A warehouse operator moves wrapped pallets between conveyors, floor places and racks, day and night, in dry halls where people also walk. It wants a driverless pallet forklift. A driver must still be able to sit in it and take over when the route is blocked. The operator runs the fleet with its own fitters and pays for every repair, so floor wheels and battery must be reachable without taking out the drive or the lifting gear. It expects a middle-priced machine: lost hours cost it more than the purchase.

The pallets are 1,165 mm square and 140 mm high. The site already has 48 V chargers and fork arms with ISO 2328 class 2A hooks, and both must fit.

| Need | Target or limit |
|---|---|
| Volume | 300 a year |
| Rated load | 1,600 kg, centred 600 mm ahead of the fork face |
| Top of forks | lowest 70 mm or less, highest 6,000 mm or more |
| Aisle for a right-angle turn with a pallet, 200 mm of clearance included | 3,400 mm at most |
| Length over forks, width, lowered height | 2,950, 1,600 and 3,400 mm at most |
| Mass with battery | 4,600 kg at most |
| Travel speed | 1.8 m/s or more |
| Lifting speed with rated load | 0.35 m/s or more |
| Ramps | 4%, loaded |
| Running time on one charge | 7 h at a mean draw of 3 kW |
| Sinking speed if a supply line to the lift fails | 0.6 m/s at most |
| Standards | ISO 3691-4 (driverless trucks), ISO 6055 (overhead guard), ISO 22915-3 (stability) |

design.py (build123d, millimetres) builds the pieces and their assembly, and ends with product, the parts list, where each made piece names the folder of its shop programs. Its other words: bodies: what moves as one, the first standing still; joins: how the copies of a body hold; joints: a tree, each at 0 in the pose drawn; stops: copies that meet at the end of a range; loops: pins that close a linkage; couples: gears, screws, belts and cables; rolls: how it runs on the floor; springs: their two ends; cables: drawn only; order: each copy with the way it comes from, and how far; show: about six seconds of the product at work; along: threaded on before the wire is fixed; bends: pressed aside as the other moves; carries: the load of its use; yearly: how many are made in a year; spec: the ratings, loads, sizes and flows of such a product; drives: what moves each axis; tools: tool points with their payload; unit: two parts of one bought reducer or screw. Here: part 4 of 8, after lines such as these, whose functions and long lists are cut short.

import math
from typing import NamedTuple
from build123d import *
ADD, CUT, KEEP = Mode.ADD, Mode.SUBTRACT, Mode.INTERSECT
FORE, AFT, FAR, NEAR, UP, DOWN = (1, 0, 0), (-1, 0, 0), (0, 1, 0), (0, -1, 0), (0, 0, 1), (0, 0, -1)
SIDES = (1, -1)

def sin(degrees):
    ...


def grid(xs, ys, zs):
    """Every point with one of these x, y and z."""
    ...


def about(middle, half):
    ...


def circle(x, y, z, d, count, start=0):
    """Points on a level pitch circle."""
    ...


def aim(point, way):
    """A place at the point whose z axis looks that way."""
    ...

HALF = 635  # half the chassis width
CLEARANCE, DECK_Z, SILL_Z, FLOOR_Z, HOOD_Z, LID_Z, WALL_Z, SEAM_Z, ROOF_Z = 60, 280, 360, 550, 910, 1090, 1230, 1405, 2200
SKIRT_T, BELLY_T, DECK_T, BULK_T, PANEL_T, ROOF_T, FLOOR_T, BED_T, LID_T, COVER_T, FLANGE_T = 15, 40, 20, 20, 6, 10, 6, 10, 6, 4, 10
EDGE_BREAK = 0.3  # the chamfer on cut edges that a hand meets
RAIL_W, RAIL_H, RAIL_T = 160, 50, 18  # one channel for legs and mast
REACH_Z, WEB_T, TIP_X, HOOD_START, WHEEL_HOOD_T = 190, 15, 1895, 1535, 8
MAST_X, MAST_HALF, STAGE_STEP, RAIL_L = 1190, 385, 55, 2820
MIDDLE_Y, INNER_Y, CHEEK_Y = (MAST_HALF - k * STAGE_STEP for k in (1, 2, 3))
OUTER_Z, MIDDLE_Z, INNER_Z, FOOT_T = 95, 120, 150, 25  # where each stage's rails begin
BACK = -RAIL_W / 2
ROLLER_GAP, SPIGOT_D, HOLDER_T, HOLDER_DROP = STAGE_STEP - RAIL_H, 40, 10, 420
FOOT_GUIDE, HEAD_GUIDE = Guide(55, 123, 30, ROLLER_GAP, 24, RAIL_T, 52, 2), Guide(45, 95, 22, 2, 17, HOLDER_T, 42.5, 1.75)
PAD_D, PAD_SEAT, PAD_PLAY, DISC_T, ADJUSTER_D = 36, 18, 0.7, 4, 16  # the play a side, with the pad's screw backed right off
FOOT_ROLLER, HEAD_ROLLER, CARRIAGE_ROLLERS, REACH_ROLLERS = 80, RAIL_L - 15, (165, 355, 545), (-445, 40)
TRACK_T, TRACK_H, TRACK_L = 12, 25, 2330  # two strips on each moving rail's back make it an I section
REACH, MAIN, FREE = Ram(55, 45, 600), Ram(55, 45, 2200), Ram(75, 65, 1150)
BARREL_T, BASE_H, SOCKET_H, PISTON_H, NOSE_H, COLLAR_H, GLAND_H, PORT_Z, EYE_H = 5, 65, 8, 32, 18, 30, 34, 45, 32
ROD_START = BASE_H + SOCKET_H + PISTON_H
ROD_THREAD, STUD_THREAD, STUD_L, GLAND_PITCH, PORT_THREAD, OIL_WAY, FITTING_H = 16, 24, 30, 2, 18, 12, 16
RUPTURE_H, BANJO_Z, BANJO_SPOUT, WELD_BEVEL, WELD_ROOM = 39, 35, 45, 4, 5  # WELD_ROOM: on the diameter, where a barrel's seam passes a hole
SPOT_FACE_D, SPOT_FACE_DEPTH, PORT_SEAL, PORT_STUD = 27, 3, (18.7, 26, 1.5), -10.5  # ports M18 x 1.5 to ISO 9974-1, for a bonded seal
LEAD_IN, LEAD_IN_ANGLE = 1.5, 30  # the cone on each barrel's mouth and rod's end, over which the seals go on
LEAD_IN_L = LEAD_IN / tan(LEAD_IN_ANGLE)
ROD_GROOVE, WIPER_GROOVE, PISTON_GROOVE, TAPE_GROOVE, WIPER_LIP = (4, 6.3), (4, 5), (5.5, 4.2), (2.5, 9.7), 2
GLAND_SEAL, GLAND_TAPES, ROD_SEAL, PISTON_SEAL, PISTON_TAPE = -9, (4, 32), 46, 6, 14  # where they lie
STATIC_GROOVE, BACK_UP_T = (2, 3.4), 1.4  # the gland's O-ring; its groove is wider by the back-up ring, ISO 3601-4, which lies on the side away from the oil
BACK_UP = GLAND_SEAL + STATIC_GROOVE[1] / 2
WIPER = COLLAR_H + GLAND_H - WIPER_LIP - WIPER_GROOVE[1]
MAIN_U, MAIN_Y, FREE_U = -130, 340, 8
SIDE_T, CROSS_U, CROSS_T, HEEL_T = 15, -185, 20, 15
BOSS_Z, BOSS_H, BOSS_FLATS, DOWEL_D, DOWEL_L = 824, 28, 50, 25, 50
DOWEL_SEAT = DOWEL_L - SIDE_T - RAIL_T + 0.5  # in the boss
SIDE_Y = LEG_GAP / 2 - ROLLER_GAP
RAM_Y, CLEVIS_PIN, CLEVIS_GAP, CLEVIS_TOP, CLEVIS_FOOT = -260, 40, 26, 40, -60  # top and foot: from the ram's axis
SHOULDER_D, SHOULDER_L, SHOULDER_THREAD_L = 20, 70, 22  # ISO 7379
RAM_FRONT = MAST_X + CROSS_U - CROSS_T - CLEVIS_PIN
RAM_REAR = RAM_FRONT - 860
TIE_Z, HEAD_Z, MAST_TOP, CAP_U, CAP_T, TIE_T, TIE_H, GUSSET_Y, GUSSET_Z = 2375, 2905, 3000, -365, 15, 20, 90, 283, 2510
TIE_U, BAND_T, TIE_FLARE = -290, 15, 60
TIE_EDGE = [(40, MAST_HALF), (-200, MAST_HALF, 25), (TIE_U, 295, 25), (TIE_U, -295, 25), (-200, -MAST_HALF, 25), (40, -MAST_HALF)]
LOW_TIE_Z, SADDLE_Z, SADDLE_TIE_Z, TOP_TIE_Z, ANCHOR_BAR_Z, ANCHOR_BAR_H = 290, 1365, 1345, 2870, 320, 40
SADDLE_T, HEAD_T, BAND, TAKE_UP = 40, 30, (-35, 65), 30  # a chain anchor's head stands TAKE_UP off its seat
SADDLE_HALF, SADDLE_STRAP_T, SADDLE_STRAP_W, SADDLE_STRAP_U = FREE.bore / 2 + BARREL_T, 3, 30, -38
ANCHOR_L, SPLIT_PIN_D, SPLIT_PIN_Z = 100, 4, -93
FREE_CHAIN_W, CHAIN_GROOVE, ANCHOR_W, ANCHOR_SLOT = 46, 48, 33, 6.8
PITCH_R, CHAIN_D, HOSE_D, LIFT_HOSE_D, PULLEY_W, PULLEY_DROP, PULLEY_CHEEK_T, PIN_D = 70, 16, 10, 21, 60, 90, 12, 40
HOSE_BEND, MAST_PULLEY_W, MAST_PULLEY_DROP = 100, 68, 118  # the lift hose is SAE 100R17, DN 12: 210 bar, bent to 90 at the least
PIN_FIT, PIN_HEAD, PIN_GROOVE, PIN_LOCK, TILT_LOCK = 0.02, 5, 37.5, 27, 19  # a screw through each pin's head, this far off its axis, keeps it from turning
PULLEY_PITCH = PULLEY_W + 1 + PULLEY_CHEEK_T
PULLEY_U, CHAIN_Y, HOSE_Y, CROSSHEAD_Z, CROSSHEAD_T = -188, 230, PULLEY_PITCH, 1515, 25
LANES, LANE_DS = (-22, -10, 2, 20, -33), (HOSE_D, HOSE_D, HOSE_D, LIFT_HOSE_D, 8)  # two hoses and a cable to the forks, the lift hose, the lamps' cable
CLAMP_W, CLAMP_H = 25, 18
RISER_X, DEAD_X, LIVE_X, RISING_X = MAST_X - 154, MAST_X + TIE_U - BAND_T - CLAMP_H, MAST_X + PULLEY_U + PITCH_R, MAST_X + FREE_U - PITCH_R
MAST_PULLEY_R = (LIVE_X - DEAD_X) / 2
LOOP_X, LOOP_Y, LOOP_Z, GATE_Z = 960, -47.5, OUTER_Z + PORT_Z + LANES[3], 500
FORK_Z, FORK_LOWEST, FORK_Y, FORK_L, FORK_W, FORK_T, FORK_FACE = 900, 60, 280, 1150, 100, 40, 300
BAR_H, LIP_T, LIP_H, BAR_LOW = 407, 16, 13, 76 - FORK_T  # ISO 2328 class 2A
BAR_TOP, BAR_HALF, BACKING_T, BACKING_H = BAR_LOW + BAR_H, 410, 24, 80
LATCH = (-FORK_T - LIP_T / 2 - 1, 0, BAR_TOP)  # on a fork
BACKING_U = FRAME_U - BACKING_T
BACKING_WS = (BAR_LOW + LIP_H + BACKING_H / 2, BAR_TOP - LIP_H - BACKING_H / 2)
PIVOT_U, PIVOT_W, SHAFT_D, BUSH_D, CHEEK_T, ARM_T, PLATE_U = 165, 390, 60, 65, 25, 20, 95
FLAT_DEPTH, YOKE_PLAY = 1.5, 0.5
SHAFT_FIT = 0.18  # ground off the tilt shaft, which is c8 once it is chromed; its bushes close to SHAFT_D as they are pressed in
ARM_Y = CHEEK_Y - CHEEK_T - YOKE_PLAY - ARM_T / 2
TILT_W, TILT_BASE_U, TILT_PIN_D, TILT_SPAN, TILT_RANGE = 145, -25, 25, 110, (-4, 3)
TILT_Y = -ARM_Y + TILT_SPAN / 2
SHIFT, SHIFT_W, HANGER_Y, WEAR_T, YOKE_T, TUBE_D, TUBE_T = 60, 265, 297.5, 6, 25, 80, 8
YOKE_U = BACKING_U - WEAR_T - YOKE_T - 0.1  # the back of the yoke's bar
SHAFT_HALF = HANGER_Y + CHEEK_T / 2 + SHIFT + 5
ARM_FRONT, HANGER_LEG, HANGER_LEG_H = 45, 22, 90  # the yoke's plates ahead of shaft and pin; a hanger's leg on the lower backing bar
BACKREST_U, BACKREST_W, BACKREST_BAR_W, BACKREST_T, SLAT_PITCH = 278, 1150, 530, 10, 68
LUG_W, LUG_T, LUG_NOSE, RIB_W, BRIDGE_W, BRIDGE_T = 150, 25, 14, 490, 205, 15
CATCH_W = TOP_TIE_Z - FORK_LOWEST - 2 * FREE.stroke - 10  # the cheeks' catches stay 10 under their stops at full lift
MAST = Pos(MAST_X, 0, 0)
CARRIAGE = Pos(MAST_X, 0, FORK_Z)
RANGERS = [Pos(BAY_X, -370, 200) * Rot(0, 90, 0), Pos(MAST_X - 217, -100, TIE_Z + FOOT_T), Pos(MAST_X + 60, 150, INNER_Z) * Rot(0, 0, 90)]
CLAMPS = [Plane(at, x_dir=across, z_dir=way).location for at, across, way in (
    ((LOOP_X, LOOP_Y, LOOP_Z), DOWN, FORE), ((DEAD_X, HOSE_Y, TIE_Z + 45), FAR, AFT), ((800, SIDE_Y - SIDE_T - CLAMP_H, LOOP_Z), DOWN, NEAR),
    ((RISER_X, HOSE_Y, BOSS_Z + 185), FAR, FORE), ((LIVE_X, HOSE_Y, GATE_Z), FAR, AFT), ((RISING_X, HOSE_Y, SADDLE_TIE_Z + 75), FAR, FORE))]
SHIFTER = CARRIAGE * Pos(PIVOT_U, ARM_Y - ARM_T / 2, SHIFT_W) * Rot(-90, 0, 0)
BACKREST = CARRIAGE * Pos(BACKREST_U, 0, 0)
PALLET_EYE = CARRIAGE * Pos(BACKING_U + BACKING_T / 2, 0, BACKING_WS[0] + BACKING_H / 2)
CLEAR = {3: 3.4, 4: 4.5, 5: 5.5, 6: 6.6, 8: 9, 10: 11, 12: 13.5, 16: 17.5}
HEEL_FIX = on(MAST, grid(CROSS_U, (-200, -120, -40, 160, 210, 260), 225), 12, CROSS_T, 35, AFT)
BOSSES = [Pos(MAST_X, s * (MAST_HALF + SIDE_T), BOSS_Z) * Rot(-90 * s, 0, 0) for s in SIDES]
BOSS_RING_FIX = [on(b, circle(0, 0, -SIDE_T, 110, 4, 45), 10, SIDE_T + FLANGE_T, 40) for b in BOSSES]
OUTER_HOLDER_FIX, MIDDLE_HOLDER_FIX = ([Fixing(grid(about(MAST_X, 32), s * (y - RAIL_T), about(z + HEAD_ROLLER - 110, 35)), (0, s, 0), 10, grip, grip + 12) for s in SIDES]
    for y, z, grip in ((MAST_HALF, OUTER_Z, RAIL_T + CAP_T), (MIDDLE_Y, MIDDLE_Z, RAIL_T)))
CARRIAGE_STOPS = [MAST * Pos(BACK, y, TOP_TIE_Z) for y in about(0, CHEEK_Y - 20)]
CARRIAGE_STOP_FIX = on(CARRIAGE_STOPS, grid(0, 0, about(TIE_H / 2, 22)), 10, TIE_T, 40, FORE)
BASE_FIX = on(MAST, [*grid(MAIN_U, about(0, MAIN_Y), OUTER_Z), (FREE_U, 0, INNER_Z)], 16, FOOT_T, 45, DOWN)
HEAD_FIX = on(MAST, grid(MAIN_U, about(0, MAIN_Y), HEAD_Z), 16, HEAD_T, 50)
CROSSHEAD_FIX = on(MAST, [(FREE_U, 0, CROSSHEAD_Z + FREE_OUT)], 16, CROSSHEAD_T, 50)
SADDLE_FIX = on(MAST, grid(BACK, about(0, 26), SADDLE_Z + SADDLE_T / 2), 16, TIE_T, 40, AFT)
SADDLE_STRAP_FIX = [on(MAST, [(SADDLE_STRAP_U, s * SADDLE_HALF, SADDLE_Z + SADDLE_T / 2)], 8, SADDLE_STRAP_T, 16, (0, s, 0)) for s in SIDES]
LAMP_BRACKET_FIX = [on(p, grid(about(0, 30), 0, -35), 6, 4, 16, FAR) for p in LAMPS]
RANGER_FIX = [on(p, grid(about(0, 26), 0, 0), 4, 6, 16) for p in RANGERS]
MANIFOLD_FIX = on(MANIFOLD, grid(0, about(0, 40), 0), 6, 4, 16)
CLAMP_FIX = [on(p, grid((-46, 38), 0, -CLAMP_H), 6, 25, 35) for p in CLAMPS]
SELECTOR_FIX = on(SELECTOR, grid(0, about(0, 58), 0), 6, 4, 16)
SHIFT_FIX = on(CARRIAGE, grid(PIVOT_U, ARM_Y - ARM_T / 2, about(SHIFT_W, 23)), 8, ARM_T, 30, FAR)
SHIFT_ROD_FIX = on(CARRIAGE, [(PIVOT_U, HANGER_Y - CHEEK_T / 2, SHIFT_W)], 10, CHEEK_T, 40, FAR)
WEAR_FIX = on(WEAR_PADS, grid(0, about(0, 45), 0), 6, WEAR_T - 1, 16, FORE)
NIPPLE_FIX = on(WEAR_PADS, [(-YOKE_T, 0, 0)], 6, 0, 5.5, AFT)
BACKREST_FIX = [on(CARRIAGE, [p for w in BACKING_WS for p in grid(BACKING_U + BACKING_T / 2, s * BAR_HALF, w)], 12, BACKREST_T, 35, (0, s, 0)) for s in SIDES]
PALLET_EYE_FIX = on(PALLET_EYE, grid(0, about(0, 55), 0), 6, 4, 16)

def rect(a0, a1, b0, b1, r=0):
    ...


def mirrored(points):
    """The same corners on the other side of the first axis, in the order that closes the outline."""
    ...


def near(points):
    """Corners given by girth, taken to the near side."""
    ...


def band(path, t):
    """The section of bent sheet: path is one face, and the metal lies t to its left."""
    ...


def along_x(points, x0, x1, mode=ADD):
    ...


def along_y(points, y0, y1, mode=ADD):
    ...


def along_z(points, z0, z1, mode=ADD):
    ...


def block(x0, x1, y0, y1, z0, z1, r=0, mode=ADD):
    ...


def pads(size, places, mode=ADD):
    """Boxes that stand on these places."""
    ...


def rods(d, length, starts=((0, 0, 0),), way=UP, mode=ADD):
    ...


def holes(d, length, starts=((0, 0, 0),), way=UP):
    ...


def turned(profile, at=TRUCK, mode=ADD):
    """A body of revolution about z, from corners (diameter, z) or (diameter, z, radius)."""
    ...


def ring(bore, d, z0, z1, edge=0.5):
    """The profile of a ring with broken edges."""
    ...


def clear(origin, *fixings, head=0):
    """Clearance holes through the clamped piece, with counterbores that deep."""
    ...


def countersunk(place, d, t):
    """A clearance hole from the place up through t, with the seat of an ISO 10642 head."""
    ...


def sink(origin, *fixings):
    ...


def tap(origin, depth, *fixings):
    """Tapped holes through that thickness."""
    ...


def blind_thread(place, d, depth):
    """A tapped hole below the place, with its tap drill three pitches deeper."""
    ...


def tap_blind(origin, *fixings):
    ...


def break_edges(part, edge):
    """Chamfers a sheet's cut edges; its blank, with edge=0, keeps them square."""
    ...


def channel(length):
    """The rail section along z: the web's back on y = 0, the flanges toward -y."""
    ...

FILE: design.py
def make_position_encoder():
    with BuildPart() as p:
        block(-32, 32, -16, 16, 0, RANGER_FIX[0].grip, 4)
        block(-20, 20, -16, 16, 0, 42, 4)
        rods(16, 3, [(0, 0, 42)])
        clear(RANGERS[0], RANGER_FIX[0])
    return p.part


def make_pallet_camera():
    with BuildPart() as p:
        block(-12, 12, -64, 64, 0, PALLET_EYE_FIX.grip, 4)
        block(-12, 12, -45, 45, 0, 60, 4)
        rods(22, 10, grid(12, about(0, 24), 40), FORE)
        clear(PALLET_EYE, PALLET_EYE_FIX)
    return p.part


# ---------------------------------------------------------------- cylinders, along z from the foot of the base


def barrel_top(ram):
    return BASE_H + SOCKET_H + PISTON_H + ram.stroke + NOSE_H


def base_port(ram):
    return Plane((0, SPOT_FACE_DEPTH - ram.bore / 2 - BARREL_T, PORT_Z), x_dir=UP, z_dir=NEAR).location


def gland_thread(ram):
    return ram.bore + BARREL_T


def make_cylinder_base(ram=MAIN):
    """Its bevel makes the groove for the barrel's seam, which the spigot backs."""
    d, spigot, top = ram.bore + 2 * BARREL_T, ram.bore - 0.4, BASE_H + SOCKET_H
    with BuildPart() as p:
        turned([(0, 0), (d - 2, 0), (d, 1), (d, BASE_H - WELD_BEVEL - 1), (d - 2 * WELD_BEVEL, BASE_H), (spigot, BASE_H), (spigot, top - 1), (spigot - 2, top), (0, top)])
        turned([(0, top), (OIL_WAY + 2, top), (OIL_WAY + 2, PORT_Z - 4), (0, PORT_Z - 8.2)], mode=CUT)
        holes(OIL_WAY, d / 2, [(0, -d / 2, PORT_Z)], FAR)
        holes(SPOT_FACE_D, SPOT_FACE_DEPTH + 1, [base_port(ram).position], NEAR)
        blind_thread(base_port(ram), PORT_THREAD, 14)
        blind_thread(Rot(180, 0, 0), ROD_THREAD, 23)
    return p.part


def make_barrel(ram):
    """Cylinder tube that is sold honed to H8; its mouth opens to the crests of the collar's thread."""
    d, length = ram.bore + 2 * BARREL_T, barrel_top(ram) - BASE_H
    with BuildPart() as p:
        turned([(ram.bore, 0), (d, 0), (d, length), (ram.bore + 2 * LEAD_IN, length), (ram.bore, length - LEAD_IN_L)])
        holes(10 if ram is REACH else 3, ram.bore, [(0, 0, length - NOSE_H - 4)], FAR)  # the rod side's port; on a lift ram, its vent
    return p.part


def make_gland_collar(ram=MAIN):
    """Welded on the barrel's mouth, which lies at z = 0."""
    socket, d, thread = ram.bore + 2 * BARREL_T + 0.4, ram.bore + 23, gland_thread(ram)
    with BuildPart() as p:
        turned([(socket, -SOCKET_H), (d - 2, -SOCKET_H), (d, 1 - SOCKET_H), (d, COLLAR_H - 1), (d - 2, COLLAR_H), (thread + 1, COLLAR_H), (thread, COLLAR_H - 0.5),
            (thread, 0), (socket, 0)])
    return p.part


def groove(d, size, z, side=1):
    """The section of a seal's groove that begins at z, outside the diameter d or (side -1) inside it."""
    depth, width = size
    return rect(*sorted((d, d + 2 * side * depth)), z, z + width)


def make_gland(ram=MAIN):
    """The rod runs on two guide tapes and touches no iron; the wiper's lip stands out of the face."""
    bore, mouth, nose, thread, d, top = ram.rod + 0.4, ram.rod + 5.5, ram.bore - 0.1, gland_thread(ram), ram.bore + 23, COLLAR_H + GLAND_H
    with BuildPart() as p:
        turned([(bore + 1, -NOSE_H), (nose - 2, -NOSE_H), (nose, 1 - NOSE_H), (nose, 3), (thread - 3, 3), (thread, 4.5), (thread, COLLAR_H - 5),
            (thread - 3, COLLAR_H - 5), (thread - 3, COLLAR_H), (d, COLLAR_H), (d, top - 1), (d - 2, top), (mouth, top), (mouth, WIPER), (bore, WIPER),
            (bore, 0.5 - NOSE_H)])
        turned(rect(ram.bore - 2 * STATIC_GROOVE[0], d, BACK_UP - STATIC_GROOVE[1], BACK_UP + BACK_UP_T), mode=CUT)
        for size, z in (*[(TAPE_GROOVE, z) for z in GLAND_TAPES], (ROD_GROOVE, ROD_SEAL), (WIPER_GROOVE, WIPER)):
            turned(groove(ram.rod, size, z), mode=CUT)
        holes(5, 5, circle(0, 0, top, d - 12, 2), DOWN)  # for the pin spanner
    return p.part


def make_piston(ram=MAIN):
    """The recess below and the step above let oil reach it at both ends of its stroke."""
    d, neck, end = ram.bore - 0.5, STUD_THREAD - 3, PISTON_H + STUD_L
    with BuildPart() as p:
        turned([(0, 2), (ram.bore - 16, 2), (ram.bore - 16, 0), (d - 2, 0), (d, 1), (d, PISTON_H - 6), (d - 4, PISTON_H - 4), (d - 4, PISTON_H), (neck, PISTON_H),
            (neck, PISTON_H + 4), (STUD_THREAD, PISTON_H + 4), (STUD_THREAD, end - 1.5), (neck, end), (0, end)])
        for size, z in ((PISTON_GROOVE, PISTON_SEAL), (TAPE_GROOVE, PISTON_TAPE)):
            turned(groove(ram.bore, size, z, -1), mode=CUT)
    return p.part


def make_main_barrel():
    return make_barrel(MAIN)


def make_reach_barrel():
    return make_barrel(REACH)


def make_free_barrel():
    return make_barrel(FREE)


def make_free_piston():
    return make_piston(FREE)


def make_free_base():
    return make_cylinder_base(FREE)


def make_free_collar():
    return make_gland_collar(FREE)


def make_free_gland():
    return make_gland(FREE)


def make_ram_rod(ram, length):
    with BuildPart() as p:
        turned([(0, 0), (ram.rod, 0), (ram.rod, length - LEAD_IN_L), (ram.rod - 2 * LEAD_IN, length), (0, length)])
        blind_thread(Rot(180, 0, 0), STUD_THREAD, STUD_L + 4)
        blind_thread(Pos(0, 0, length), ROD_THREAD, 28)
    return p.part


def make_main_rod():
    return make_ram_rod(MAIN, HEAD_Z - OUTER_Z - ROD_START)


def make_free_rod():
    return make_ram_rod(FREE, CROSSHEAD_Z - INNER_Z - ROD_START)


def make_reach_rod():
    return make_ram_rod(REACH, RAM_FRONT - RAM_REAR - 2 * EYE_H - ROD_START)


def port_stud(flats, top):
    """A fitting's stud, the collar that bears on the port's seal, and its hexagon, from the spot face."""
    _, collar, seat = PORT_SEAL
    turned([(0, PORT_STUD), (PORT_THREAD, PORT_STUD), (PORT_THREAD, seat), (collar - 2, seat), (collar - 2, SPOT_FACE_DEPTH + 1), (0, SPOT_FACE_DEPTH + 1)])
    hexagon(flats, SPOT_FACE_DEPTH + 1, top)


def make_port_fitting():
    with BuildPart() as p:
        port_stud(27, 10)
        rods(16, FITTING_H)
        holes(9, FITTING_H - PORT_STUD, [(0, 0, PORT_STUD)])
    return p.part


def make_rupture_valve():
    """Screwed into the ram's own port, with no hose between; its sprung disc is not drawn"""
    with BuildPart() as p:
        port_stud(27, RUPTURE_H - 11)
        rods(PORT_THREAD, RUPTURE_H)
        holes(OIL_WAY, RUPTURE_H - PORT_STUD, [(0, 0, PORT_STUD)])
    return p.part


def make_free_rupture_valve():
    """The same with a banjo, which turns the hose upward."""
    with BuildPart() as p:
        port_stud(27, BANJO_Z - 15)
        rods(36, 30, [(0, 0, BANJO_Z - 15)])
        hexagon(27, BANJO_Z + 15, BANJO_Z + 23)
        rods(22, BANJO_SPOUT, [(0, 0, BANJO_Z)], FORE)
        holes(OIL_WAY, BANJO_Z + 20, [(0, 0, PORT_STUD)])
        holes(OIL_WAY - 1, BANJO_SPOUT, [(0, 0, BANJO_Z)], FORE)
    return p.part


def make_weld_nipple():
    with BuildPart() as p:
        turned([(7, -3), (9.8, -3), (9.8, 0), (14, 0), (14, FITTING_H), (7, FITTING_H)])
    return p.part


def make_rod_eye():
    """A spherical eye about z; its stud points to +x."""
    with BuildPart() as p:
        turned(ring(20.05, 50, -12.5, 12.5, 2))
        rods(24, EYE_H - 20, [(20, 0, 0)], FORE)
        rods(ROD_THREAD, 20, [(EYE_H, 0, 0)], FORE)
    return p.part


def make_clevis():
    """The screw's shoulder bears 27 in the upper jaw and 17 in the lower; its thread only keeps it in."""
    with BuildPart() as p:
        block(-CLEVIS_PIN, 25, -30, 30, CLEVIS_FOOT, CLEVIS_TOP)
        block(-27, 25, -30, 30, -CLEVIS_GAP / 2, CLEVIS_GAP / 2, mode=CUT)
        holes(SHOULDER_D, SHOULDER_L, [(0, 0, CLEVIS_TOP)], DOWN)
        holes(16, -CLEVIS_FOOT, way=DOWN)
    return p.part


def make_shoulder_screw():
    d, end = SHOULDER_D - 0.03, -SHOULDER_L - SHOULDER_THREAD_L
    with BuildPart() as p:
        turned([(0, 14), (30, 14), (30, 0), (d, 0), (d, 0.5 - SHOULDER_L), (d - 1, -SHOULDER_L), (16, -SHOULDER_L), (16, end), (0, end)])
        socket(10, 14, 8)
    return p.part


def make_o_ring(bore, cord):
    """A static seal of 90 Shore, squeezed 20%."""
    with BuildPart() as p:
        Torus((bore + cord) / 2, cord / 2)
    return p.part


def make_back_up_ring(ram):
    """Closes the gap between gland and barrel behind the O-ring. Its scarf cut is drawn square"""
    with BuildPart() as p:
        turned(groove(ram.bore, (STATIC_GROOVE[0], BACK_UP_T), 0, -1))
        block(0, ram.bore, -0.05, 0.05, 0, BACK_UP_T, mode=CUT)
    return p.part


def make_rod_seal(ram):
    """A U-cup; its lips face the oil and are drawn spread, as they are sold."""
    d, width = ram.rod + 2 * ROD_GROOVE[0], ROD_GROOVE[1]
    with BuildPart() as p:
        turned([(ram.rod - 0.8, 0.6), (ram.rod + 2, 0.6), ((ram.rod + d) / 2, width / 2), (d - 2, 0.6), (d + 0.8, 0.6), (d, width), (ram.rod, width)])
    return p.part


def make_wiper(ram):
    d, width, neck = ram.rod + 2 * WIPER_GROOVE[0] + 0.4, WIPER_GROOVE[1], ram.rod + 5
    with BuildPart() as p:
        turned([(ram.rod + 1, 0), (d, 0), (d, width), (neck, width), (neck, width + WIPER_LIP), (ram.rod - 0.8, width + WIPER_LIP + 1), (ram.rod + 1, width)])
    return p.part


def make_piston_seal(ram):
    """The slipper and the rubber ring under it are drawn as one"""
    root, width = ram.bore - 2 * PISTON_GROOVE[0], PISTON_GROOVE[1]
    with BuildPart() as p:
        turned(ring(ram.bore - 4, ram.bore + 0.8, 0.05, width - 0.05))
        turned(ring(root - 0.8, ram.bore, 0.9, width - 0.9))
    return p.part


def make_guide_tape(d, side=1):
    with BuildPart() as p:
        turned(groove(d + 0.1 * side, (TAPE_GROOVE[0] - 0.05, TAPE_GROOVE[1] - 0.2), 0.1, side))
        block(0, d, -1, 1, 0, TAPE_GROOVE[1], mode=CUT)
    return p.part


# ---------------------------------------------------------------- rollers and pulleys, along z from the face that carries them


def stub_top(guide):
    return guide.shoulder + guide.race + 6


def make_roller_stub(guide=FOOT_GUIDE):
    """The spigot fills its hole in the rail. The seam in its bevel is ground flush, for the next stage's pads slide over it."""
    spigot, collar, clip, top = SPIGOT_D - 0.4, guide.bore + 13, guide.shoulder + guide.race + 0.1, stub_top(guide)
    land = clip + guide.clip + 0.15
    with BuildPart() as p:
        turned([(ADJUSTER_D, -guide.spigot), (spigot - 2 * WELD_BEVEL, -guide.spigot), (spigot, WELD_BEVEL - guide.spigot), (spigot, 0), (collar, 0),
            (collar, guide.shoulder), (guide.bore, guide.shoulder), (guide.bore, clip), (guide.groove, clip), (guide.groove, land), (guide.bore, land),
            (guide.bore, top - 1), (guide.bore - 2, top), (PAD_D + 1, top), (PAD_D, top - 0.5), (PAD_D, top - PAD_SEAT), (ADJUSTER_D, top - PAD_SEAT)])
    return p.part


def make_head_stub():
    return make_roller_stub(HEAD_GUIDE)


def make_slide_pad():
    """Bears on the web of the next rail and guides the stage sideways. A screw through the stub sets its play and pushes it out when worn."""
    top, d = STAGE_STEP - RAIL_T - PAD_PLAY - stub_top(FOOT_GUIDE) + PAD_SEAT, PAD_D + 0.08
    with BuildPart() as p:
        turned([(0, DISC_T), (d - 2, DISC_T), (d, DISC_T + 1), (d, top - 1), (d - 2, top), (0, top)])
    return p.part


def make_pad_disc():
    with BuildPart() as p:
        rods(PAD_D - 0.6, DISC_T)
    return p.part


def raceway(guide):
    """The race's diameter, that over its rolling elements, and where these begin and end."""
    d = round((2 * guide.bore + guide.d) / 3)
    return d, d + 14, guide.shoulder + 6, guide.shoulder + guide.race - 4


def make_roller_race(guide):
    low, top = guide.shoulder, guide.shoulder + guide.race
    d, over, first, last = raceway(guide)
    with BuildPart() as p:
        turned([(guide.bore, low + 1), (guide.bore + 2, low), (d, low), (d, first), (over, first), (over, last), (d, last), (d, top), (guide.bore, top)])
    return p.part


def make_roller(guide):
    low, top = guide.shoulder + 0.5, guide.shoulder + 0.5 + guide.width
    d, over, first, last = raceway(guide)
    with BuildPart() as p:
        turned([(d + 1, low), (guide.d - 3, low), (guide.d, low + 1.5), (guide.d, top - 1.5), (guide.d - 3, top), (d + 1, top)])
        turned(rect(d, over + 0.06, first - 0.05, last + 0.05), mode=CUT)
    return p.part


def make_pulley_race():
    side = [(PIN_D, PULLEY_W / 2 - 0.7), (PIN_D + 2, PULLEY_W / 2 + 0.3), (60, PULLEY_W / 2 + 0.3), (60, 20), (84, 20)]
    with BuildPart() as p:
        turned([*side, *mirrored(side)])
    return p.part


def make_chain_pulley():
    half, tread = PULLEY_W / 2 - 1, 2 * PITCH_R - CHAIN_D
    side = [(84.06, 20.05), (61, 20.05), (61, half), (148, half), (150, half - 1), (150, CHAIN_GROOVE / 2), (tread, CHAIN_GROOVE / 2)]
    with BuildPart() as p:
        turned([*side, *mirrored(side)])
    return p.part


def make_hose_pulley(r=PITCH_R, width=PULLEY_W, lanes=3):
    with BuildPart() as p:
        turned(ring(PIN_D + 0.2, 2 * r + 8, -width / 2, width / 2))
        for z, d in zip(LANES[:lanes], LANE_DS):
            turned(rect(2 * r - d, 3 * r, z - 0.52 * d, z + 0.52 * d), mode=CUT)
    return p.part


def make_mast_hose_pulley():
    return make_hose_pulley(MAST_PULLEY_R, MAST_PULLEY_W, 4)


def make_hose_clamp():
    """Its two halves are drawn as one"""
    with BuildPart() as p:
        block(-54, 46, -CLAMP_W / 2, CLAMP_W / 2, -CLAMP_H, 15, 3)
        for x, d in zip(LANES, LANE_DS):
            holes(d, CLAMP_W, [(x, -CLAMP_W / 2, 0)], FAR)
        clear(CLAMPS[0], CLAMP_FIX[0], head=8)
    return p.part


def make_clamp_bar():
    with BuildPart() as p:
        block(LOOP_Z - DECK_Z, 48, -CLAMP_W / 2, CLAMP_W / 2, -CLAMP_H - FLANGE_T, -CLAMP_H)
        tap(CLAMPS[0], FLANGE_T, CLAMP_FIX[0])
    return p.part


def make_hose_gate():
    """Holds the hoses so low on the inner stage that they stay under their pulley at full lift"""
    foot = LOW_TIE_Z + TIE_H - GATE_Z
    with BuildPart() as p:
        along_x([(-58, foot), (-33, foot), (-33, -38, 8), (41, -38, 8), (41, foot), (62, foot), (62, 15, 6), (-58, 15, 6)], CLAMP_H, CLAMP_H + FLANGE_T)
        tap(Pos(CLAMPS[4].position), FLANGE_T, CLAMP_FIX[4])
    return p.part


def make_pulley_cheek(drop=PULLEY_DROP):
    """Its root lies that far above the pin."""
    with BuildPart() as p:
        along_y([(-40, drop), (40, drop), (40, -42, 35), (-40, -42, 35)], -PULLEY_CHEEK_T / 2, PULLEY_CHEEK_T / 2)
        holes(PIN_D + 0.3, PULLEY_CHEEK_T, [(0, -PULLEY_CHEEK_T / 2, 0)], FAR)
        holes(6, PULLEY_CHEEK_T, [(0, -PULLEY_CHEEK_T / 2, PIN_LOCK)], FAR)
    return p.part


def make_hose_cheek():
    return make_pulley_cheek(MAST_PULLEY_DROP)


def pin_grip(*widths):
    return sum(width + 1 + PULLEY_CHEEK_T for width in widths) + PULLEY_CHEEK_T + 0.5


def pin_head(lock):
    """The start of a pin's profile: a head wide enough for its locking screw."""
    d = 2 * lock + 16
    return [(0, -PIN_HEAD), (d - 1, -PIN_HEAD), (d, 0.5 - PIN_HEAD), (d, 0)]


def make_pulley_pin(widths=(PULLEY_W,)):
    d, grip = PIN_D - PIN_FIT, pin_grip(*widths)
    with BuildPart() as p:
        turned([*pin_head(PIN_LOCK), (d, 0), (d, grip), (PIN_GROOVE, grip), (PIN_GROOVE, grip + 1.85), (d, grip + 1.85), (d, grip + 5), (d - 2, grip + 6), (0, grip + 6)])
        countersunk(aim((PIN_LOCK, 0, 0), DOWN), 6, PIN_HEAD)
    return p.part


def make_hose_pin():
    return make_pulley_pin([MAST_PULLEY_W])


def make_crosshead_pin():
    return make_pulley_pin(2 * [PULLEY_W])


def make_chain_anchor():
    with BuildPart() as p:
        rods(16, ANCHOR_L, way=DOWN)
        block(-10, 10, -ANCHOR_W / 2, ANCHOR_W / 2, 0, 45, 3)
        pads((20, ANCHOR_SLOT, 25), grid(0, about(0, ANCHOR_W / 5), 20), CUT)
        rods(8, FREE_CHAIN_W, [(0, -FREE_CHAIN_W / 2, 34)], FAR)
        holes(SPLIT_PIN_D, 20, [(0, -10, SPLIT_PIN_Z)], FAR)
    return p.part


def make_split_pin():
    """Its eye and its spread legs are drawn round"""
    d = SPLIT_PIN_D - 0.1
    with BuildPart() as p:
        turned([(0, -13), (2 * d, -13), (d, -8), (d, 8), (2 * d, 11), (d, 15), (0, 15)])
    return p.part


# ---------------------------------------------------------------- reach carriage


def make_reach_side(side=1, edge=EDGE_BREAK):
    crank = [(SIDE_Y, 110), (SIDE_Y, 540, 45 + SIDE_T), (MAST_HALF + SIDE_T, 670, 45), (MAST_HALF + SIDE_T, BOSS_Z + 90)]
    with BuildPart() as p:
        along_x(band(crank, SIDE_T), -510, 100)
        along_y([(-510, 110, 20), (100, 110, 20), (100, BOSS_Z + 90, 90), (-110, BOSS_Z + 90, 70), (-180, 720, 60), (-180, 268, 15), (-510, 268, 20)], 0, HALF, KEEP)
        holes(SPIGOT_D, SIDE_T, grid(REACH_ROLLERS, SIDE_Y, REACH_Z), NEAR)
        holes(DOWEL_D, SIDE_T, [(0, MAST_HALF, BOSS_Z)], FAR)
        clear(MAST, BOSS_RING_FIX[0])
        if side > 0:
            tap(MAST, SIDE_T, CLAMP_FIX[2])
        else:
            mirror(about=Plane.XZ, mode=Mode.REPLACE)
        break_edges(p.part, edge)
    return p.part


def make_near_reach_side(edge=EDGE_BREAK):
    return make_reach_side(-1, edge=edge)


def hose_window():
    return rect(HOSE_Y - 45, HOSE_Y + 45, 120, 240, 20)


def make_reach_beam(edge=EDGE_BREAK):
    half = SIDE_Y - SIDE_T
    with BuildPart() as p:
        along_x(rect(-half, half, OUTER_Z, 268), -CROSS_T, 0)
        along_x(hose_window(), -CROSS_T, 0, CUT)
        clear(MAST * Pos(CROSS_U, 0, 0), HEEL_FIX)
        break_edges(p.part, edge)
    return p.part


def boss_profile():
    hub = BOSS_FLATS + 10
    return [(DOWEL_D + 1, 0), (136, 0), (136, FLANGE_T - 1), (134, FLANGE_T), (hub + 12, FLANGE_T), (hub, FLANGE_T + 4), (hub, BOSS_H), (CLEAR[16], BOSS_H),
        (CLEAR[16], DOWEL_SEAT), (DOWEL_D + 0.1, DOWEL_SEAT), (DOWEL_D + 0.1, 0.5)]


def make_mast_boss():
    """Holds the dowel on which the mast hangs in the reach carriage, and draws it."""
    with BuildPart() as p:
        turned(boss_profile())
        with BuildSketch(Plane.XY.offset(BOSS_H)):
            Circle(BOSS_FLATS)
            RegularPolygon(BOSS_FLATS / 2, 6, major_radius=False, mode=CUT)
        extrude(amount=-BOSS_H / 2, mode=CUT)
        clear(BOSSES[0], BOSS_RING_FIX[0])
    return p.part


def make_mast_dowel():
    with BuildPart() as p:
        turned([(0, -DOWEL_L), (DOWEL_D - 2, -DOWEL_L), (DOWEL_D, 2 - DOWEL_L), (DOWEL_D, -1), (DOWEL_D - 2, 0), (16, 0), (16, -24), (0, -24)])
    return p.part


# ---------------------------------------------------------------- mast stages


def make_outer_rail():
    origin = MAST * Pos(0, MAST_HALF, OUTER_Z)
    with BuildPart() as p:
        channel(RAIL_L)
        holes(DOWEL_D, RAIL_T, [(0, 0, BOSS_Z - OUTER_Z)], NEAR)
        holes(CLEAR[10], RAIL_T, [(0, 0, HEAD_ROLLER)], NEAR)  # a key reaches the pad's screw here
        clear(origin, OUTER_HOLDER_FIX[0])
        tap(origin, RAIL_T, BOSS_RING_FIX[0], LAMP_BRACKET_FIX[0])
    return p.part


def make_stage_rail():
    """Middle and inner stage share it; only the middle one has head rollers screwed in."""
    with BuildPart() as p:
        channel(RAIL_L)
        holes(SPIGOT_D, RAIL_T, [(0, 0, FOOT_ROLLER)], NEAR)
        holes(CLEAR[10], RAIL_T, [(0, 0, HEAD_ROLLER)], NEAR)
        sink(MAST * Pos(0, MIDDLE_Y, MIDDLE_Z), MIDDLE_HOLDER_FIX[0])
    return p.part


def make_track_strip():
    with BuildPart() as p:
        block(-TRACK_T / 2, TRACK_T / 2, 0, TRACK_H, -TRACK_L, 0)
    return p.part


def make_head_carrier():
    """Slid into a rail's head after the next stage is in. Its lower edge stops that stage's foot roller, so no stage can leave the mast"""
    half = RAIL_W / 2 - RAIL_T - 0.3
    with BuildPart() as p:
        along_y(rect(-half, half, -HOLDER_DROP, 40, 8), -HOLDER_T, 0)
        holes(SPIGOT_D, HOLDER_T, way=NEAR)
        tap(HOLDERS[0], HOLDER_T, OUTER_HOLDER_FIX[0])
    return p.part


def make_outer_foot(edge=EDGE_BREAK):
    with BuildPart() as p:
        block(CROSS_U, -BACK, -MAST_HALF, MAST_HALF, -FOOT_T, 0)
        block(-60, 40, -240, 240, -FOOT_T, 0, 40, CUT)
        break_edges(p.part, edge)
        clear(MAST * Pos(0, 0, OUTER_Z), BASE_FIX)
        tap_blind(MAST * Pos(0, 0, OUTER_Z), MANIFOLD_FIX)
    return p.part


def make_heel_plate():
    with BuildPart() as p:
        along_x(rect(-290, 290, OUTER_Z, 260), 0, HEEL_T)
        along_x(hose_window(), 0, HEEL_T, CUT)
        tap(MAST * Pos(CROSS_U, 0, 0), HEEL_T, HEEL_FIX)
    return p.part


def make_low_tie(edge=EDGE_BREAK):
    half = [(-20, MAST_HALF), (RISER_X - CLAMP_H - MAST_X, MAST_HALF, 15)]
    with BuildPart() as p:
        along_z(band([*half, *mirrored(half)], -FLANGE_T), 0, 70)
        tap(MAST * Pos(0, 0, BOSS_Z + 150), FLANGE_T, CLAMP_FIX[3])
        break_edges(p.part, edge)
    return p.part


def make_tie_band(edge=EDGE_BREAK):
    """Takes the chains' pull, 1.9 kN m a side, into the webs of the outer rails."""
    with BuildPart() as p:
        along_z(band(TIE_EDGE, -BAND_T), *BAND)
        tap(MAST * Pos(0, 0, TIE_Z), BAND_T, CLAMP_FIX[1])
        break_edges(p.part, edge)
    return p.part

def make_anchor_tie(edge=EDGE_BREAK):
    """Holds the tops of the main cylinders and the dead ends of their chains."""
    half = [(-150, 290, 15), (BACK - 5, 290), (BACK - 5, MIDDLE_Y + ROLLER_GAP, 4), (BACK, MIDDLE_Y + ROLLER_GAP), (BACK, MAST_HALF), *TIE_EDGE[1:3]]
    dead = PULLEY_U - PITCH_R
    with BuildPart() as p:
        along_z([*half, *mirrored(half)], 0, FOOT_T)
        holes(MAIN.bore + 2 * BARREL_T + WELD_ROOM, FOOT_T, grid(MAIN_U, about(0, MAIN_Y), 0))
        holes(CLEAR[16], FOOT_T, grid(dead, about(0, CHAIN_Y), 0))
        tap_blind(MAST * Pos(0, 0, TIE_Z), RANGER_FIX[1])
        break_edges(p.part, edge)
    return p.part


def make_cylinder_guard(edge=EDGE_BREAK):
    with BuildPart() as p:
        along_y(rect(-178, BACK + 15, BOSS_Z + 230, TIE_Z + BAND[0] - 10, 8), 0, 4)
        break_edges(p.part, edge)
    return p.part


def make_rod_guard(edge=EDGE_BREAK):
    with BuildPart() as p:
        along_y([(-235, TIE_Z + BAND[1] + 10, 8), (BACK + 15, TIE_Z + BAND[1] + 10, 8), (BACK + 15, MAST_TOP - 295, 8), (-262, MAST_TOP - 295, 8)], 0, 4)
        break_edges(p.part, edge)
    return p.part


def make_head_plate(side=1, edge=EDGE_BREAK):
    with BuildPart() as p:
        along_y([(CAP_U, 0, 15), (0, 0, 150), (-BACK, -45, 50), (-BACK, -225, 15), (25 - BACK, -245, 15), (25 - BACK, -285, 15), (-230, -285, 60), (CAP_U, -200, 30)],
            *sorted((0, side * CAP_T)))
        holes(CLEAR[10], CAP_T, [(0, 0, OUTER_Z + HEAD_ROLLER - MAST_TOP)], (0, side, 0))
        sink(Pos(MAST_X, side * MAST_HALF, MAST_TOP), OUTER_HOLDER_FIX[SIDES.index(side)])
        break_edges(p.part, edge)
    return p.part


def make_near_head_plate(edge=EDGE_BREAK):
    return make_head_plate(-1, edge=edge)


def make_head_beam():
    with BuildPart() as p:
        block(0, TIE_T, -MAST_HALF, MAST_HALF, -TIE_H, 0)
    return p.part


def make_middle_foot(edge=EDGE_BREAK):
    with BuildPart() as p:
        block(BACK, -BACK, -MIDDLE_Y, MIDDLE_Y, -TIE_T, 0)
        holes(50, TIE_T, [(FREE_U, 0, 0)], DOWN)
        break_edges(p.part, edge)
    return p.part


def make_middle_head():
    half = [(-145, GUSSET_Y - 3, 10), (BACK, GUSSET_Y - 3), (BACK, MIDDLE_Y), (BACK - 12, MIDDLE_Y), (BACK - 12, MAST_HALF - 8), (-190, MAST_HALF - 8, 30),
        (-265, 290, 30)]
    with BuildPart() as p:
        along_z([*half, *mirrored(half)], 0, HEAD_T)
        clear(MAST * Pos(0, 0, HEAD_Z), HEAD_FIX)
    return p.part


def make_head_gusset():
    with BuildPart() as p:
        along_y([(BACK, 0), (BACK, HEAD_Z - GUSSET_Z), (-255, HEAD_Z - GUSSET_Z), (-205, 0, 10)], 0, CAP_T)
        holes(2 * PIN_LOCK + 19, CAP_T, [(PULLEY_U, 0, HEAD_Z - PULLEY_DROP - GUSSET_Z)], FAR)  # the pulley's pin goes in here
    return p.part


def make_middle_tie():
    with BuildPart() as p:
        block(-TIE_T / 2, TIE_T / 2, -GUSSET_Y, GUSSET_Y, 0, 50)
    return p.part


def make_inner_foot(edge=EDGE_BREAK):
    with BuildPart() as p:
        block(BACK, -BACK, -INNER_Y, INNER_Y, -FOOT_T, 0)
        clear(MAST * Pos(0, 0, INNER_Z), BASE_FIX)
        tap_blind(MAST * Pos(0, 0, INNER_Z), RANGER_FIX[2])
        break_edges(p.part, edge)
    return p.part


def make_foot_rib():
    """Stiffens the inner foot under the free lift cylinder's 38 kN."""
    with BuildPart() as p:
        block(0, 15, RAIL_H - INNER_Y, INNER_Y - RAIL_H, 0, 60)
    return p.part


def make_inner_low_tie(z=LOW_TIE_Z, tapped=()):
    with BuildPart() as p:
        block(-TIE_T, 0, -INNER_Y, INNER_Y, 0, TIE_H)
        tap(MAST * Pos(BACK, 0, z), TIE_T, *tapped)
    return p.part


def make_inner_tie():
    return make_inner_low_tie(TOP_TIE_Z, tapped=[CARRIAGE_STOP_FIX])


def make_carriage_stop():
    """Meets the catch on the carriage's cheek if the chain goes slack"""
    with BuildPart() as p:
        block(0, TIE_T, -20, 20, 0, TIE_H)
        sink(CARRIAGE_STOPS[0], CARRIAGE_STOP_FIX)
    return p.part


def make_saddle_tie():
    """Its ends flare into gussets on the rails."""
    root = INNER_Y - RAIL_H - 20
    end = [(root, 0, 15), (root + 20, -TIE_FLARE, 10), (INNER_Y, -TIE_FLARE), (INNER_Y, TIE_H + TIE_FLARE), (root + 20, TIE_H + TIE_FLARE, 10), (root, TIE_H, 15)]
    with BuildPart() as p:
        along_x([*end, *near(end)[::-1]], -TIE_T, 0)
        clear(MAST * Pos(BACK, 0, SADDLE_TIE_Z), SADDLE_FIX)
        tap(MAST * Pos(BACK, 0, SADDLE_TIE_Z), TIE_T, CLAMP_FIX[5])
    return p.part


def make_anchor_bar():
    """Welded all round to the inner stage's low tie; the chain pulls at its middle"""
    with BuildPart() as p:
        block(BACK - TIE_T - ANCHOR_BAR_H, BACK - TIE_T, -38, 38, 0, ANCHOR_BAR_H)
        holes(CLEAR[16], ANCHOR_BAR_H, [(PULLEY_U + PITCH_R, 0, 0)])
    return p.part


def make_saddle():
    """Seats the free lift cylinder and takes the dead end of its chain."""
    dead = FREE_U - PITCH_R
    with BuildPart() as p:
        block(BACK, FREE_U - 22, -SADDLE_HALF, SADDLE_HALF, 0, SADDLE_T)
        holes(2 * SADDLE_HALF, SADDLE_T, [(FREE_U, 0, 0)])
        holes(CLEAR[16], SADDLE_T, [(dead, 0, 0)])
        tap_blind(MAST * Pos(0, 0, SADDLE_Z), SADDLE_FIX, *SADDLE_STRAP_FIX)
    return p.part


def make_saddle_strap():
    """Pushed home on its slots, it holds the barrel in the saddle without play. It lies within the collar's outline"""
    outer, screw_u = SADDLE_HALF + SADDLE_STRAP_T, SADDLE_STRAP_U - FREE_U
    with BuildPart() as p:
        with BuildSketch():
            SlotCenterPoint((BACK, 0), (0, 0), 2 * outer)
            SlotCenterPoint((BACK, 0), (0, 0), 2 * SADDLE_HALF, mode=CUT)
        extrude(amount=SADDLE_STRAP_W / 2, both=True)
        block(screw_u - 12, outer, -outer, outer, -SADDLE_STRAP_W, SADDLE_STRAP_W, mode=KEEP)
        with BuildSketch(Plane.XZ), Locations((screw_u, 0)):
            SlotOverall(CLEAR[8] + 2, CLEAR[8])
        extrude(amount=outer, both=True, mode=CUT)
    return p.part


def make_crosshead():
    with BuildPart() as p:
        block(-42, 42, -PULLEY_PITCH / 2 - 12, 1.5 * PULLEY_PITCH + 12, 0, CROSSHEAD_T, 5)
        clear(Pos(CROSSHEAD_FIX.points[0]), CROSSHEAD_FIX)
    return p.part


# ---------------------------------------------------------------- fork carriage, yoke and forks


def make_carriage_cheek():
    with BuildPart() as p:
        along_y([(-55, 100, 10), (PLATE_U + 28, 100), (PLATE_U + 28, 295, 30), (PIVOT_U + 49, 345, 30), (PIVOT_U + 49, 440, 40), (PLATE_U + 28, 520, 60), (55, 600, 30),
            (-55, 600, 20), (-55, CATCH_W), (BACK + 5, CATCH_W), (BACK + 5, CATCH_W - 35, 10), (-55, CATCH_W - 70, 10)], 0, CHEEK_T)
        holes(SPIGOT_D, CHEEK_T, grid(0, 0, CARRIAGE_ROLLERS), FAR)
        holes(BUSH_D, CHEEK_T, [(PIVOT_U, 0, PIVOT_W)], FAR)
        holes(CLEAR[8], CHEEK_T, grid(60, 0, (260, 450)), FAR)  # locate it in the jig
    return p.part


def make_carriage_plate():
    half, gap = CHEEK_Y - CHEEK_T, (TILT_SPAN - ARM_T) / 2
    with BuildPart() as p:
        along_x(rect(-half, half, 105, 500), 0, ARM_T)
        along_x(rect(TILT_Y - gap, TILT_Y + gap, 0, TILT_W + 52, 35), 0, ARM_T, CUT)
        along_x(rect(-40, 110, 320, 440, 30), 0, ARM_T, CUT)
        along_x(rect(125, 170, 195, 235, 10), 0, ARM_T, CUT)  # the selector valve's outlets
        tap(CARRIAGE * Pos(PLATE_U, 0, 0), ARM_T, SELECTOR_FIX)
    return p.part


def make_chain_lug():
    """It ends flush with the anchor's nuts, and passes the free lift cylinder's collar by 7."""
    with BuildPart() as p:
        block(-LUG_NOSE, PLATE_U - FREE_U - PITCH_R, -40, 40, 0, LUG_T)
        holes(CLEAR[16], LUG_T)
    return p.part


def make_tilt_lug():
    """It runs up the carriage plate as a rib and spreads the tilt ram's 49 kN."""
    front, top = PLATE_U - TILT_BASE_U, RIB_W - TILT_W
    with BuildPart() as p:
        along_y([(-30, -32, 28), (front, -38), (front, top), (front - 30, top), (-30, 45, 28)], -ARM_T / 2, ARM_T / 2)
        holes(TILT_PIN_D, ARM_T, [(0, -ARM_T / 2, 0)], FAR)
        holes(6, ARM_T, [(0, -ARM_T / 2, TILT_LOCK)], FAR)
    return p.part


def make_tilt_bridge():
    """Boxes the two lugs together over the ram, and leads their load to the near cheek."""
    half = (TILT_SPAN - ARM_T) / 2
    with BuildPart() as p:
        block(-5, PLATE_U - TILT_BASE_U, -half - YOKE_PLAY, half, 0, BRIDGE_T)
    return p.part


def make_yoke_arm():
    """Both arms are alike, and notched over the yoke's bar; the far one carries the sideshift cylinder, the near one the tilt pin."""
    bar, foot = YOKE_U - PIVOT_U, BACKING_WS[0] - BACKING_H / 2 - PIVOT_W
    with BuildPart() as p:
        along_y([(-20, foot, 10), (bar, foot), (bar, foot + BACKING_H), (ARM_FRONT, foot + BACKING_H), (ARM_FRONT, 52, 32), (-45, 52, 32), (-38, -150, 100),
            (-29, TILT_W - PIVOT_W, 100)], -ARM_T / 2, ARM_T / 2)
        for d, w in ((SHAFT_D, PIVOT_W), (24, SHIFT_W), (TILT_PIN_D, TILT_W)):
            holes(d, ARM_T, [(0, -ARM_T / 2, w - PIVOT_W)], FAR)
        holes(10, 60)
        clear(CARRIAGE * Pos(PIVOT_U, ARM_Y, PIVOT_W), SHIFT_FIX)
    return p.part


def make_yoke_lug():
    bar, foot = YOKE_U - PIVOT_U, BACKING_WS[0] - BACKING_H / 2 - TILT_W
    with BuildPart() as p:
        along_y([(-20, foot, 10), (bar, foot), (bar, foot + BACKING_H), (ARM_FRONT, foot + BACKING_H), (ARM_FRONT, 30, 24), (-30, 30, 24)], -ARM_T / 2, ARM_T / 2)
        holes(TILT_PIN_D, ARM_T, [(0, -ARM_T / 2, 0)], FAR)
        holes(6, ARM_T, [(0, -ARM_T / 2, -TILT_LOCK)], FAR)
    return p.part


def make_yoke_bar():
    with BuildPart() as p:
        block(0, YOKE_T, -SHAFT_HALF, SHAFT_HALF, -BACKING_H / 2, BACKING_H / 2)
        tap(CARRIAGE * Pos(YOKE_U, 0, BACKING_WS[0]), YOKE_T, WEAR_FIX, NIPPLE_FIX)
    return p.part


def make_yoke_tube():
    """Round the tilt shaft; it takes half of the tilt moment, 6 kN m, across to the far arm"""
    with BuildPart() as p:
        rods(TUBE_D, 2 * ARM_Y - ARM_T)
        holes(TUBE_D - 2 * TUBE_T, 2 * ARM_Y)
    return p.part


def make_grease_nipple():
    d, stud = NIPPLE_FIX.d, -NIPPLE_FIX.length
    with BuildPart() as p:
        turned([(0, stud), (d, stud), (d, 3), (4.5, 5.5), (6.5, 7.5), (3.5, 10), (0, 10)])
        hexagon(7, 0, 3)
    return p.part


def make_wear_pad():
    """Grease comes through the yoke's bar into its slot. Pads and bushes then ask 9.5 kN of the ram with the rated load"""
    with BuildPart() as p:
        along_x(rect(-70, 70, -30, 30, 5), 0, WEAR_T)
        with BuildSketch(Plane.YZ):
            SlotOverall(44, 8, rotation=90)
        extrude(amount=WEAR_T, mode=CUT)
        for y in about(0, 45):
            turned([(0, 0), (6.6, 0), (6.6, WEAR_FIX.grip - 3.45), (13.5, WEAR_FIX.grip), (15.5, WEAR_T), (0, WEAR_T)], aim((0, y, 0), FORE), CUT)
    return p.part


def make_tilt_shaft():
    with BuildPart() as p:
        d = SHAFT_D - SHAFT_FIT
        turned([(0, -SHAFT_HALF), (d - 3, -SHAFT_HALF), (d, 1.5 - SHAFT_HALF), (d, SHAFT_HALF - 1.5), (d - 3, SHAFT_HALF), (0, SHAFT_HALF)])
        for z in about(0, ARM_Y):
            block(-d, d, -d, FLAT_DEPTH - SHAFT_D / 2, z - 6, z + 6, mode=CUT)  # the set screws stand in these flats
    return p.part


def make_tilt_cylinder():
    """Along +x from its base pin; the piston meets the ends of the bore at 3 degrees forward and 4 back."""
    half = (TILT_SPAN - ARM_T) / 2 - 0.5
    back, out = ((PIVOT_W - TILT_W) * sin(abs(a)) + 0.05 for a in reversed(TILT_RANGE))
    with BuildPart() as p:
        rods(48, 2 * half, [(0, -half, 0)], FAR)
        turned([(0, 18), (70, 18), (85, 26), (85, 135), (80, 138), (0, 138)], aim((0, 0, 0), FORE))
        turned([(0, 60 - back), (70, 60 - back), (70, 90 + out), (36.1, 90 + out), (36.1, 140), (0, 140)], aim((0, 0, 0), FORE), CUT)
        holes(TILT_PIN_D + 0.08, 2 * half, [(0, -half, 0)], FAR)
    return p.part


def make_tilt_rod():
    half, eye = (TILT_SPAN - ARM_T) / 2 - 0.5, PIVOT_U - TILT_BASE_U
    with BuildPart() as p:
        turned([(0, 60), (69.9, 60), (69.9, 90), (36, 90), (36, eye - 13), (0, eye - 13)], aim((0, 0, 0), FORE))
        rods(46, 2 * half, [(eye, -half, 0)], FAR)
        holes(TILT_PIN_D + 0.08, 2 * half, [(eye, -half, 0)], FAR)
    return p.part


def make_tilt_pin():
    d, length = TILT_PIN_D - PIN_FIT, TILT_SPAN + ARM_T - 0.5
    with BuildPart() as p:
        turned([*pin_head(TILT_LOCK), (d, 0), (d, length - 1), (d - 2, length), (0, length)])
        countersunk(aim((TILT_LOCK, 0, 0), DOWN), 6, PIN_HEAD)
    return p.part


def make_shift_cylinder():
    """Along -z from the face that is screwed to the yoke."""
    with BuildPart() as p:
        turned([(0, -200), (52, -200), (52, -30), (62, -30), (62, 0), (20.1, 0), (20.1, SHIFT - 95), (40, SHIFT - 95), (40, -120 - SHIFT), (0, -120 - SHIFT)])
        tap(SHIFTER, 14, SHIFT_FIX)
    return p.part


def make_shift_rod():
    end = HANGER_Y - CHEEK_T / 2 - ARM_Y + ARM_T / 2
    with BuildPart() as p:
        turned([(0, -120), (39.9, -120), (39.9, -95), (20, -95), (20, end), (0, end)])
        tap(SHIFTER, 20, SHIFT_ROD_FIX)
    return p.part


def make_hanger():
    """Slides on the tilt shaft; its finger reaches behind the yoke's bar, and its leg stands on the lower backing bar."""
    front, bar, seat = BACKING_U - PIVOT_U, YOKE_U - PIVOT_U - 0.5, BACKING_WS[0] + BACKING_H / 2 - PIVOT_W
    toe, tip, roof = front + HANGER_LEG, seat - 43, seat + HANGER_LEG_H
    with BuildPart() as p:
        along_y([(front, 52, 10), (-52, 52, 50), (-45, -60, 100), (-5, tip, 10), (bar, tip, 4), (bar, roof, 14), (front, roof, 14), (front, seat), (toe, seat),
            (toe, roof + 20, 50), (front, roof + 100, 100)], -CHEEK_T / 2, CHEEK_T / 2)
        holes(BUSH_D, CHEEK_T, [(0, -CHEEK_T / 2, 0)], FAR)
        clear(CARRIAGE * Pos(PIVOT_U, HANGER_Y, PIVOT_W), SHIFT_ROD_FIX)
    return p.part


def make_fork_frame(edge=EDGE_BREAK):
    """Its edges are the lips of ISO 2328 class 2A, notched for the forks' latches."""
    with BuildPart() as p:
        along_x(rect(2 - BAR_HALF, BAR_HALF - 2, BAR_LOW, BAR_TOP, 4), 0, LIP_T)
        for y0, y1 in ((-350, -190), (-140, 140), (190, 350)):
            along_x(rect(y0, y1, BACKING_WS[0] + 52, BACKING_WS[1] - 52, 25), 0, LIP_T, CUT)
        pads((2 * LIP_T, 16, LIP_H), grid(LIP_T / 2, [s * y for s in SIDES for y in (FORK_Y - 80, FORK_Y, FORK_Y + 70)], BAR_TOP - 10), CUT)
        break_edges(p.part, edge)
    return p.part


def make_backing_bar():
    """Its back is milled smooth; on the lower bar it stays bare, as the wear pads' greased track."""
    with BuildPart() as p:
        block(0, BACKING_T, -BAR_HALF, BAR_HALF, -BACKING_H / 2, BACKING_H / 2)
        tap_blind(CARRIAGE * Pos(BACKING_U, 0, BACKING_WS[0]), *BACKREST_FIX, PALLET_EYE_FIX)
    return p.part


def make_backrest_hoop():
    half = [(-BAR_HALF, BAR_LOW + LIP_H), (-BAR_HALF, BACKREST_W - BACKREST_T, 35)]
    with BuildPart() as p:
        along_x(band([*half, *near(half)[::-1]], BACKREST_T), -60, 0)
        clear(BACKREST, *BACKREST_FIX)
    return p.part


def make_backrest_bar():
    with BuildPart() as p:
        block(-60, 0, -BAR_HALF, BAR_HALF, 0, BACKREST_T)
    return p.part


def make_backrest_slat():
    with BuildPart() as p:
        block(-55, -5, -4, 4, 0, BACKREST_W - BACKREST_BAR_W - 2 * BACKREST_T)
    return p.part


def make_fork():
    """A forged fork arm with the hooks of ISO 2328 class 2A."""
    half = [(-100, FORK_W / 2), (FORK_L - 120, FORK_W / 2), (FORK_L, 28, 20)]
    hook = [(0, 0), (-LIP_T - 0.5, 0), (-LIP_T - 0.5, 1 - LIP_H), (-35, 1 - LIP_H), (-35, 28), (0, 28)]
    with BuildPart() as p:
        along_y([(-FORK_T, BAR_TOP + 45), (-FORK_T, -FORK_T, 45), (550, -FORK_T), (FORK_L, -12), (FORK_L, 0), (0, 0, 22), (0, BAR_TOP + 45, 12)], -FORK_W / 2, FORK_W / 2)
        along_z([*half, *mirrored(half)], -100, 600, KEEP)
        for edge, way in ((BAR_TOP, 1), (BAR_LOW - 1, -1)):
            along_y([(x - FORK_T, edge + way * z) for x, z in hook], -40, 40)
        holes(16, 28, [LATCH])
    return p.part
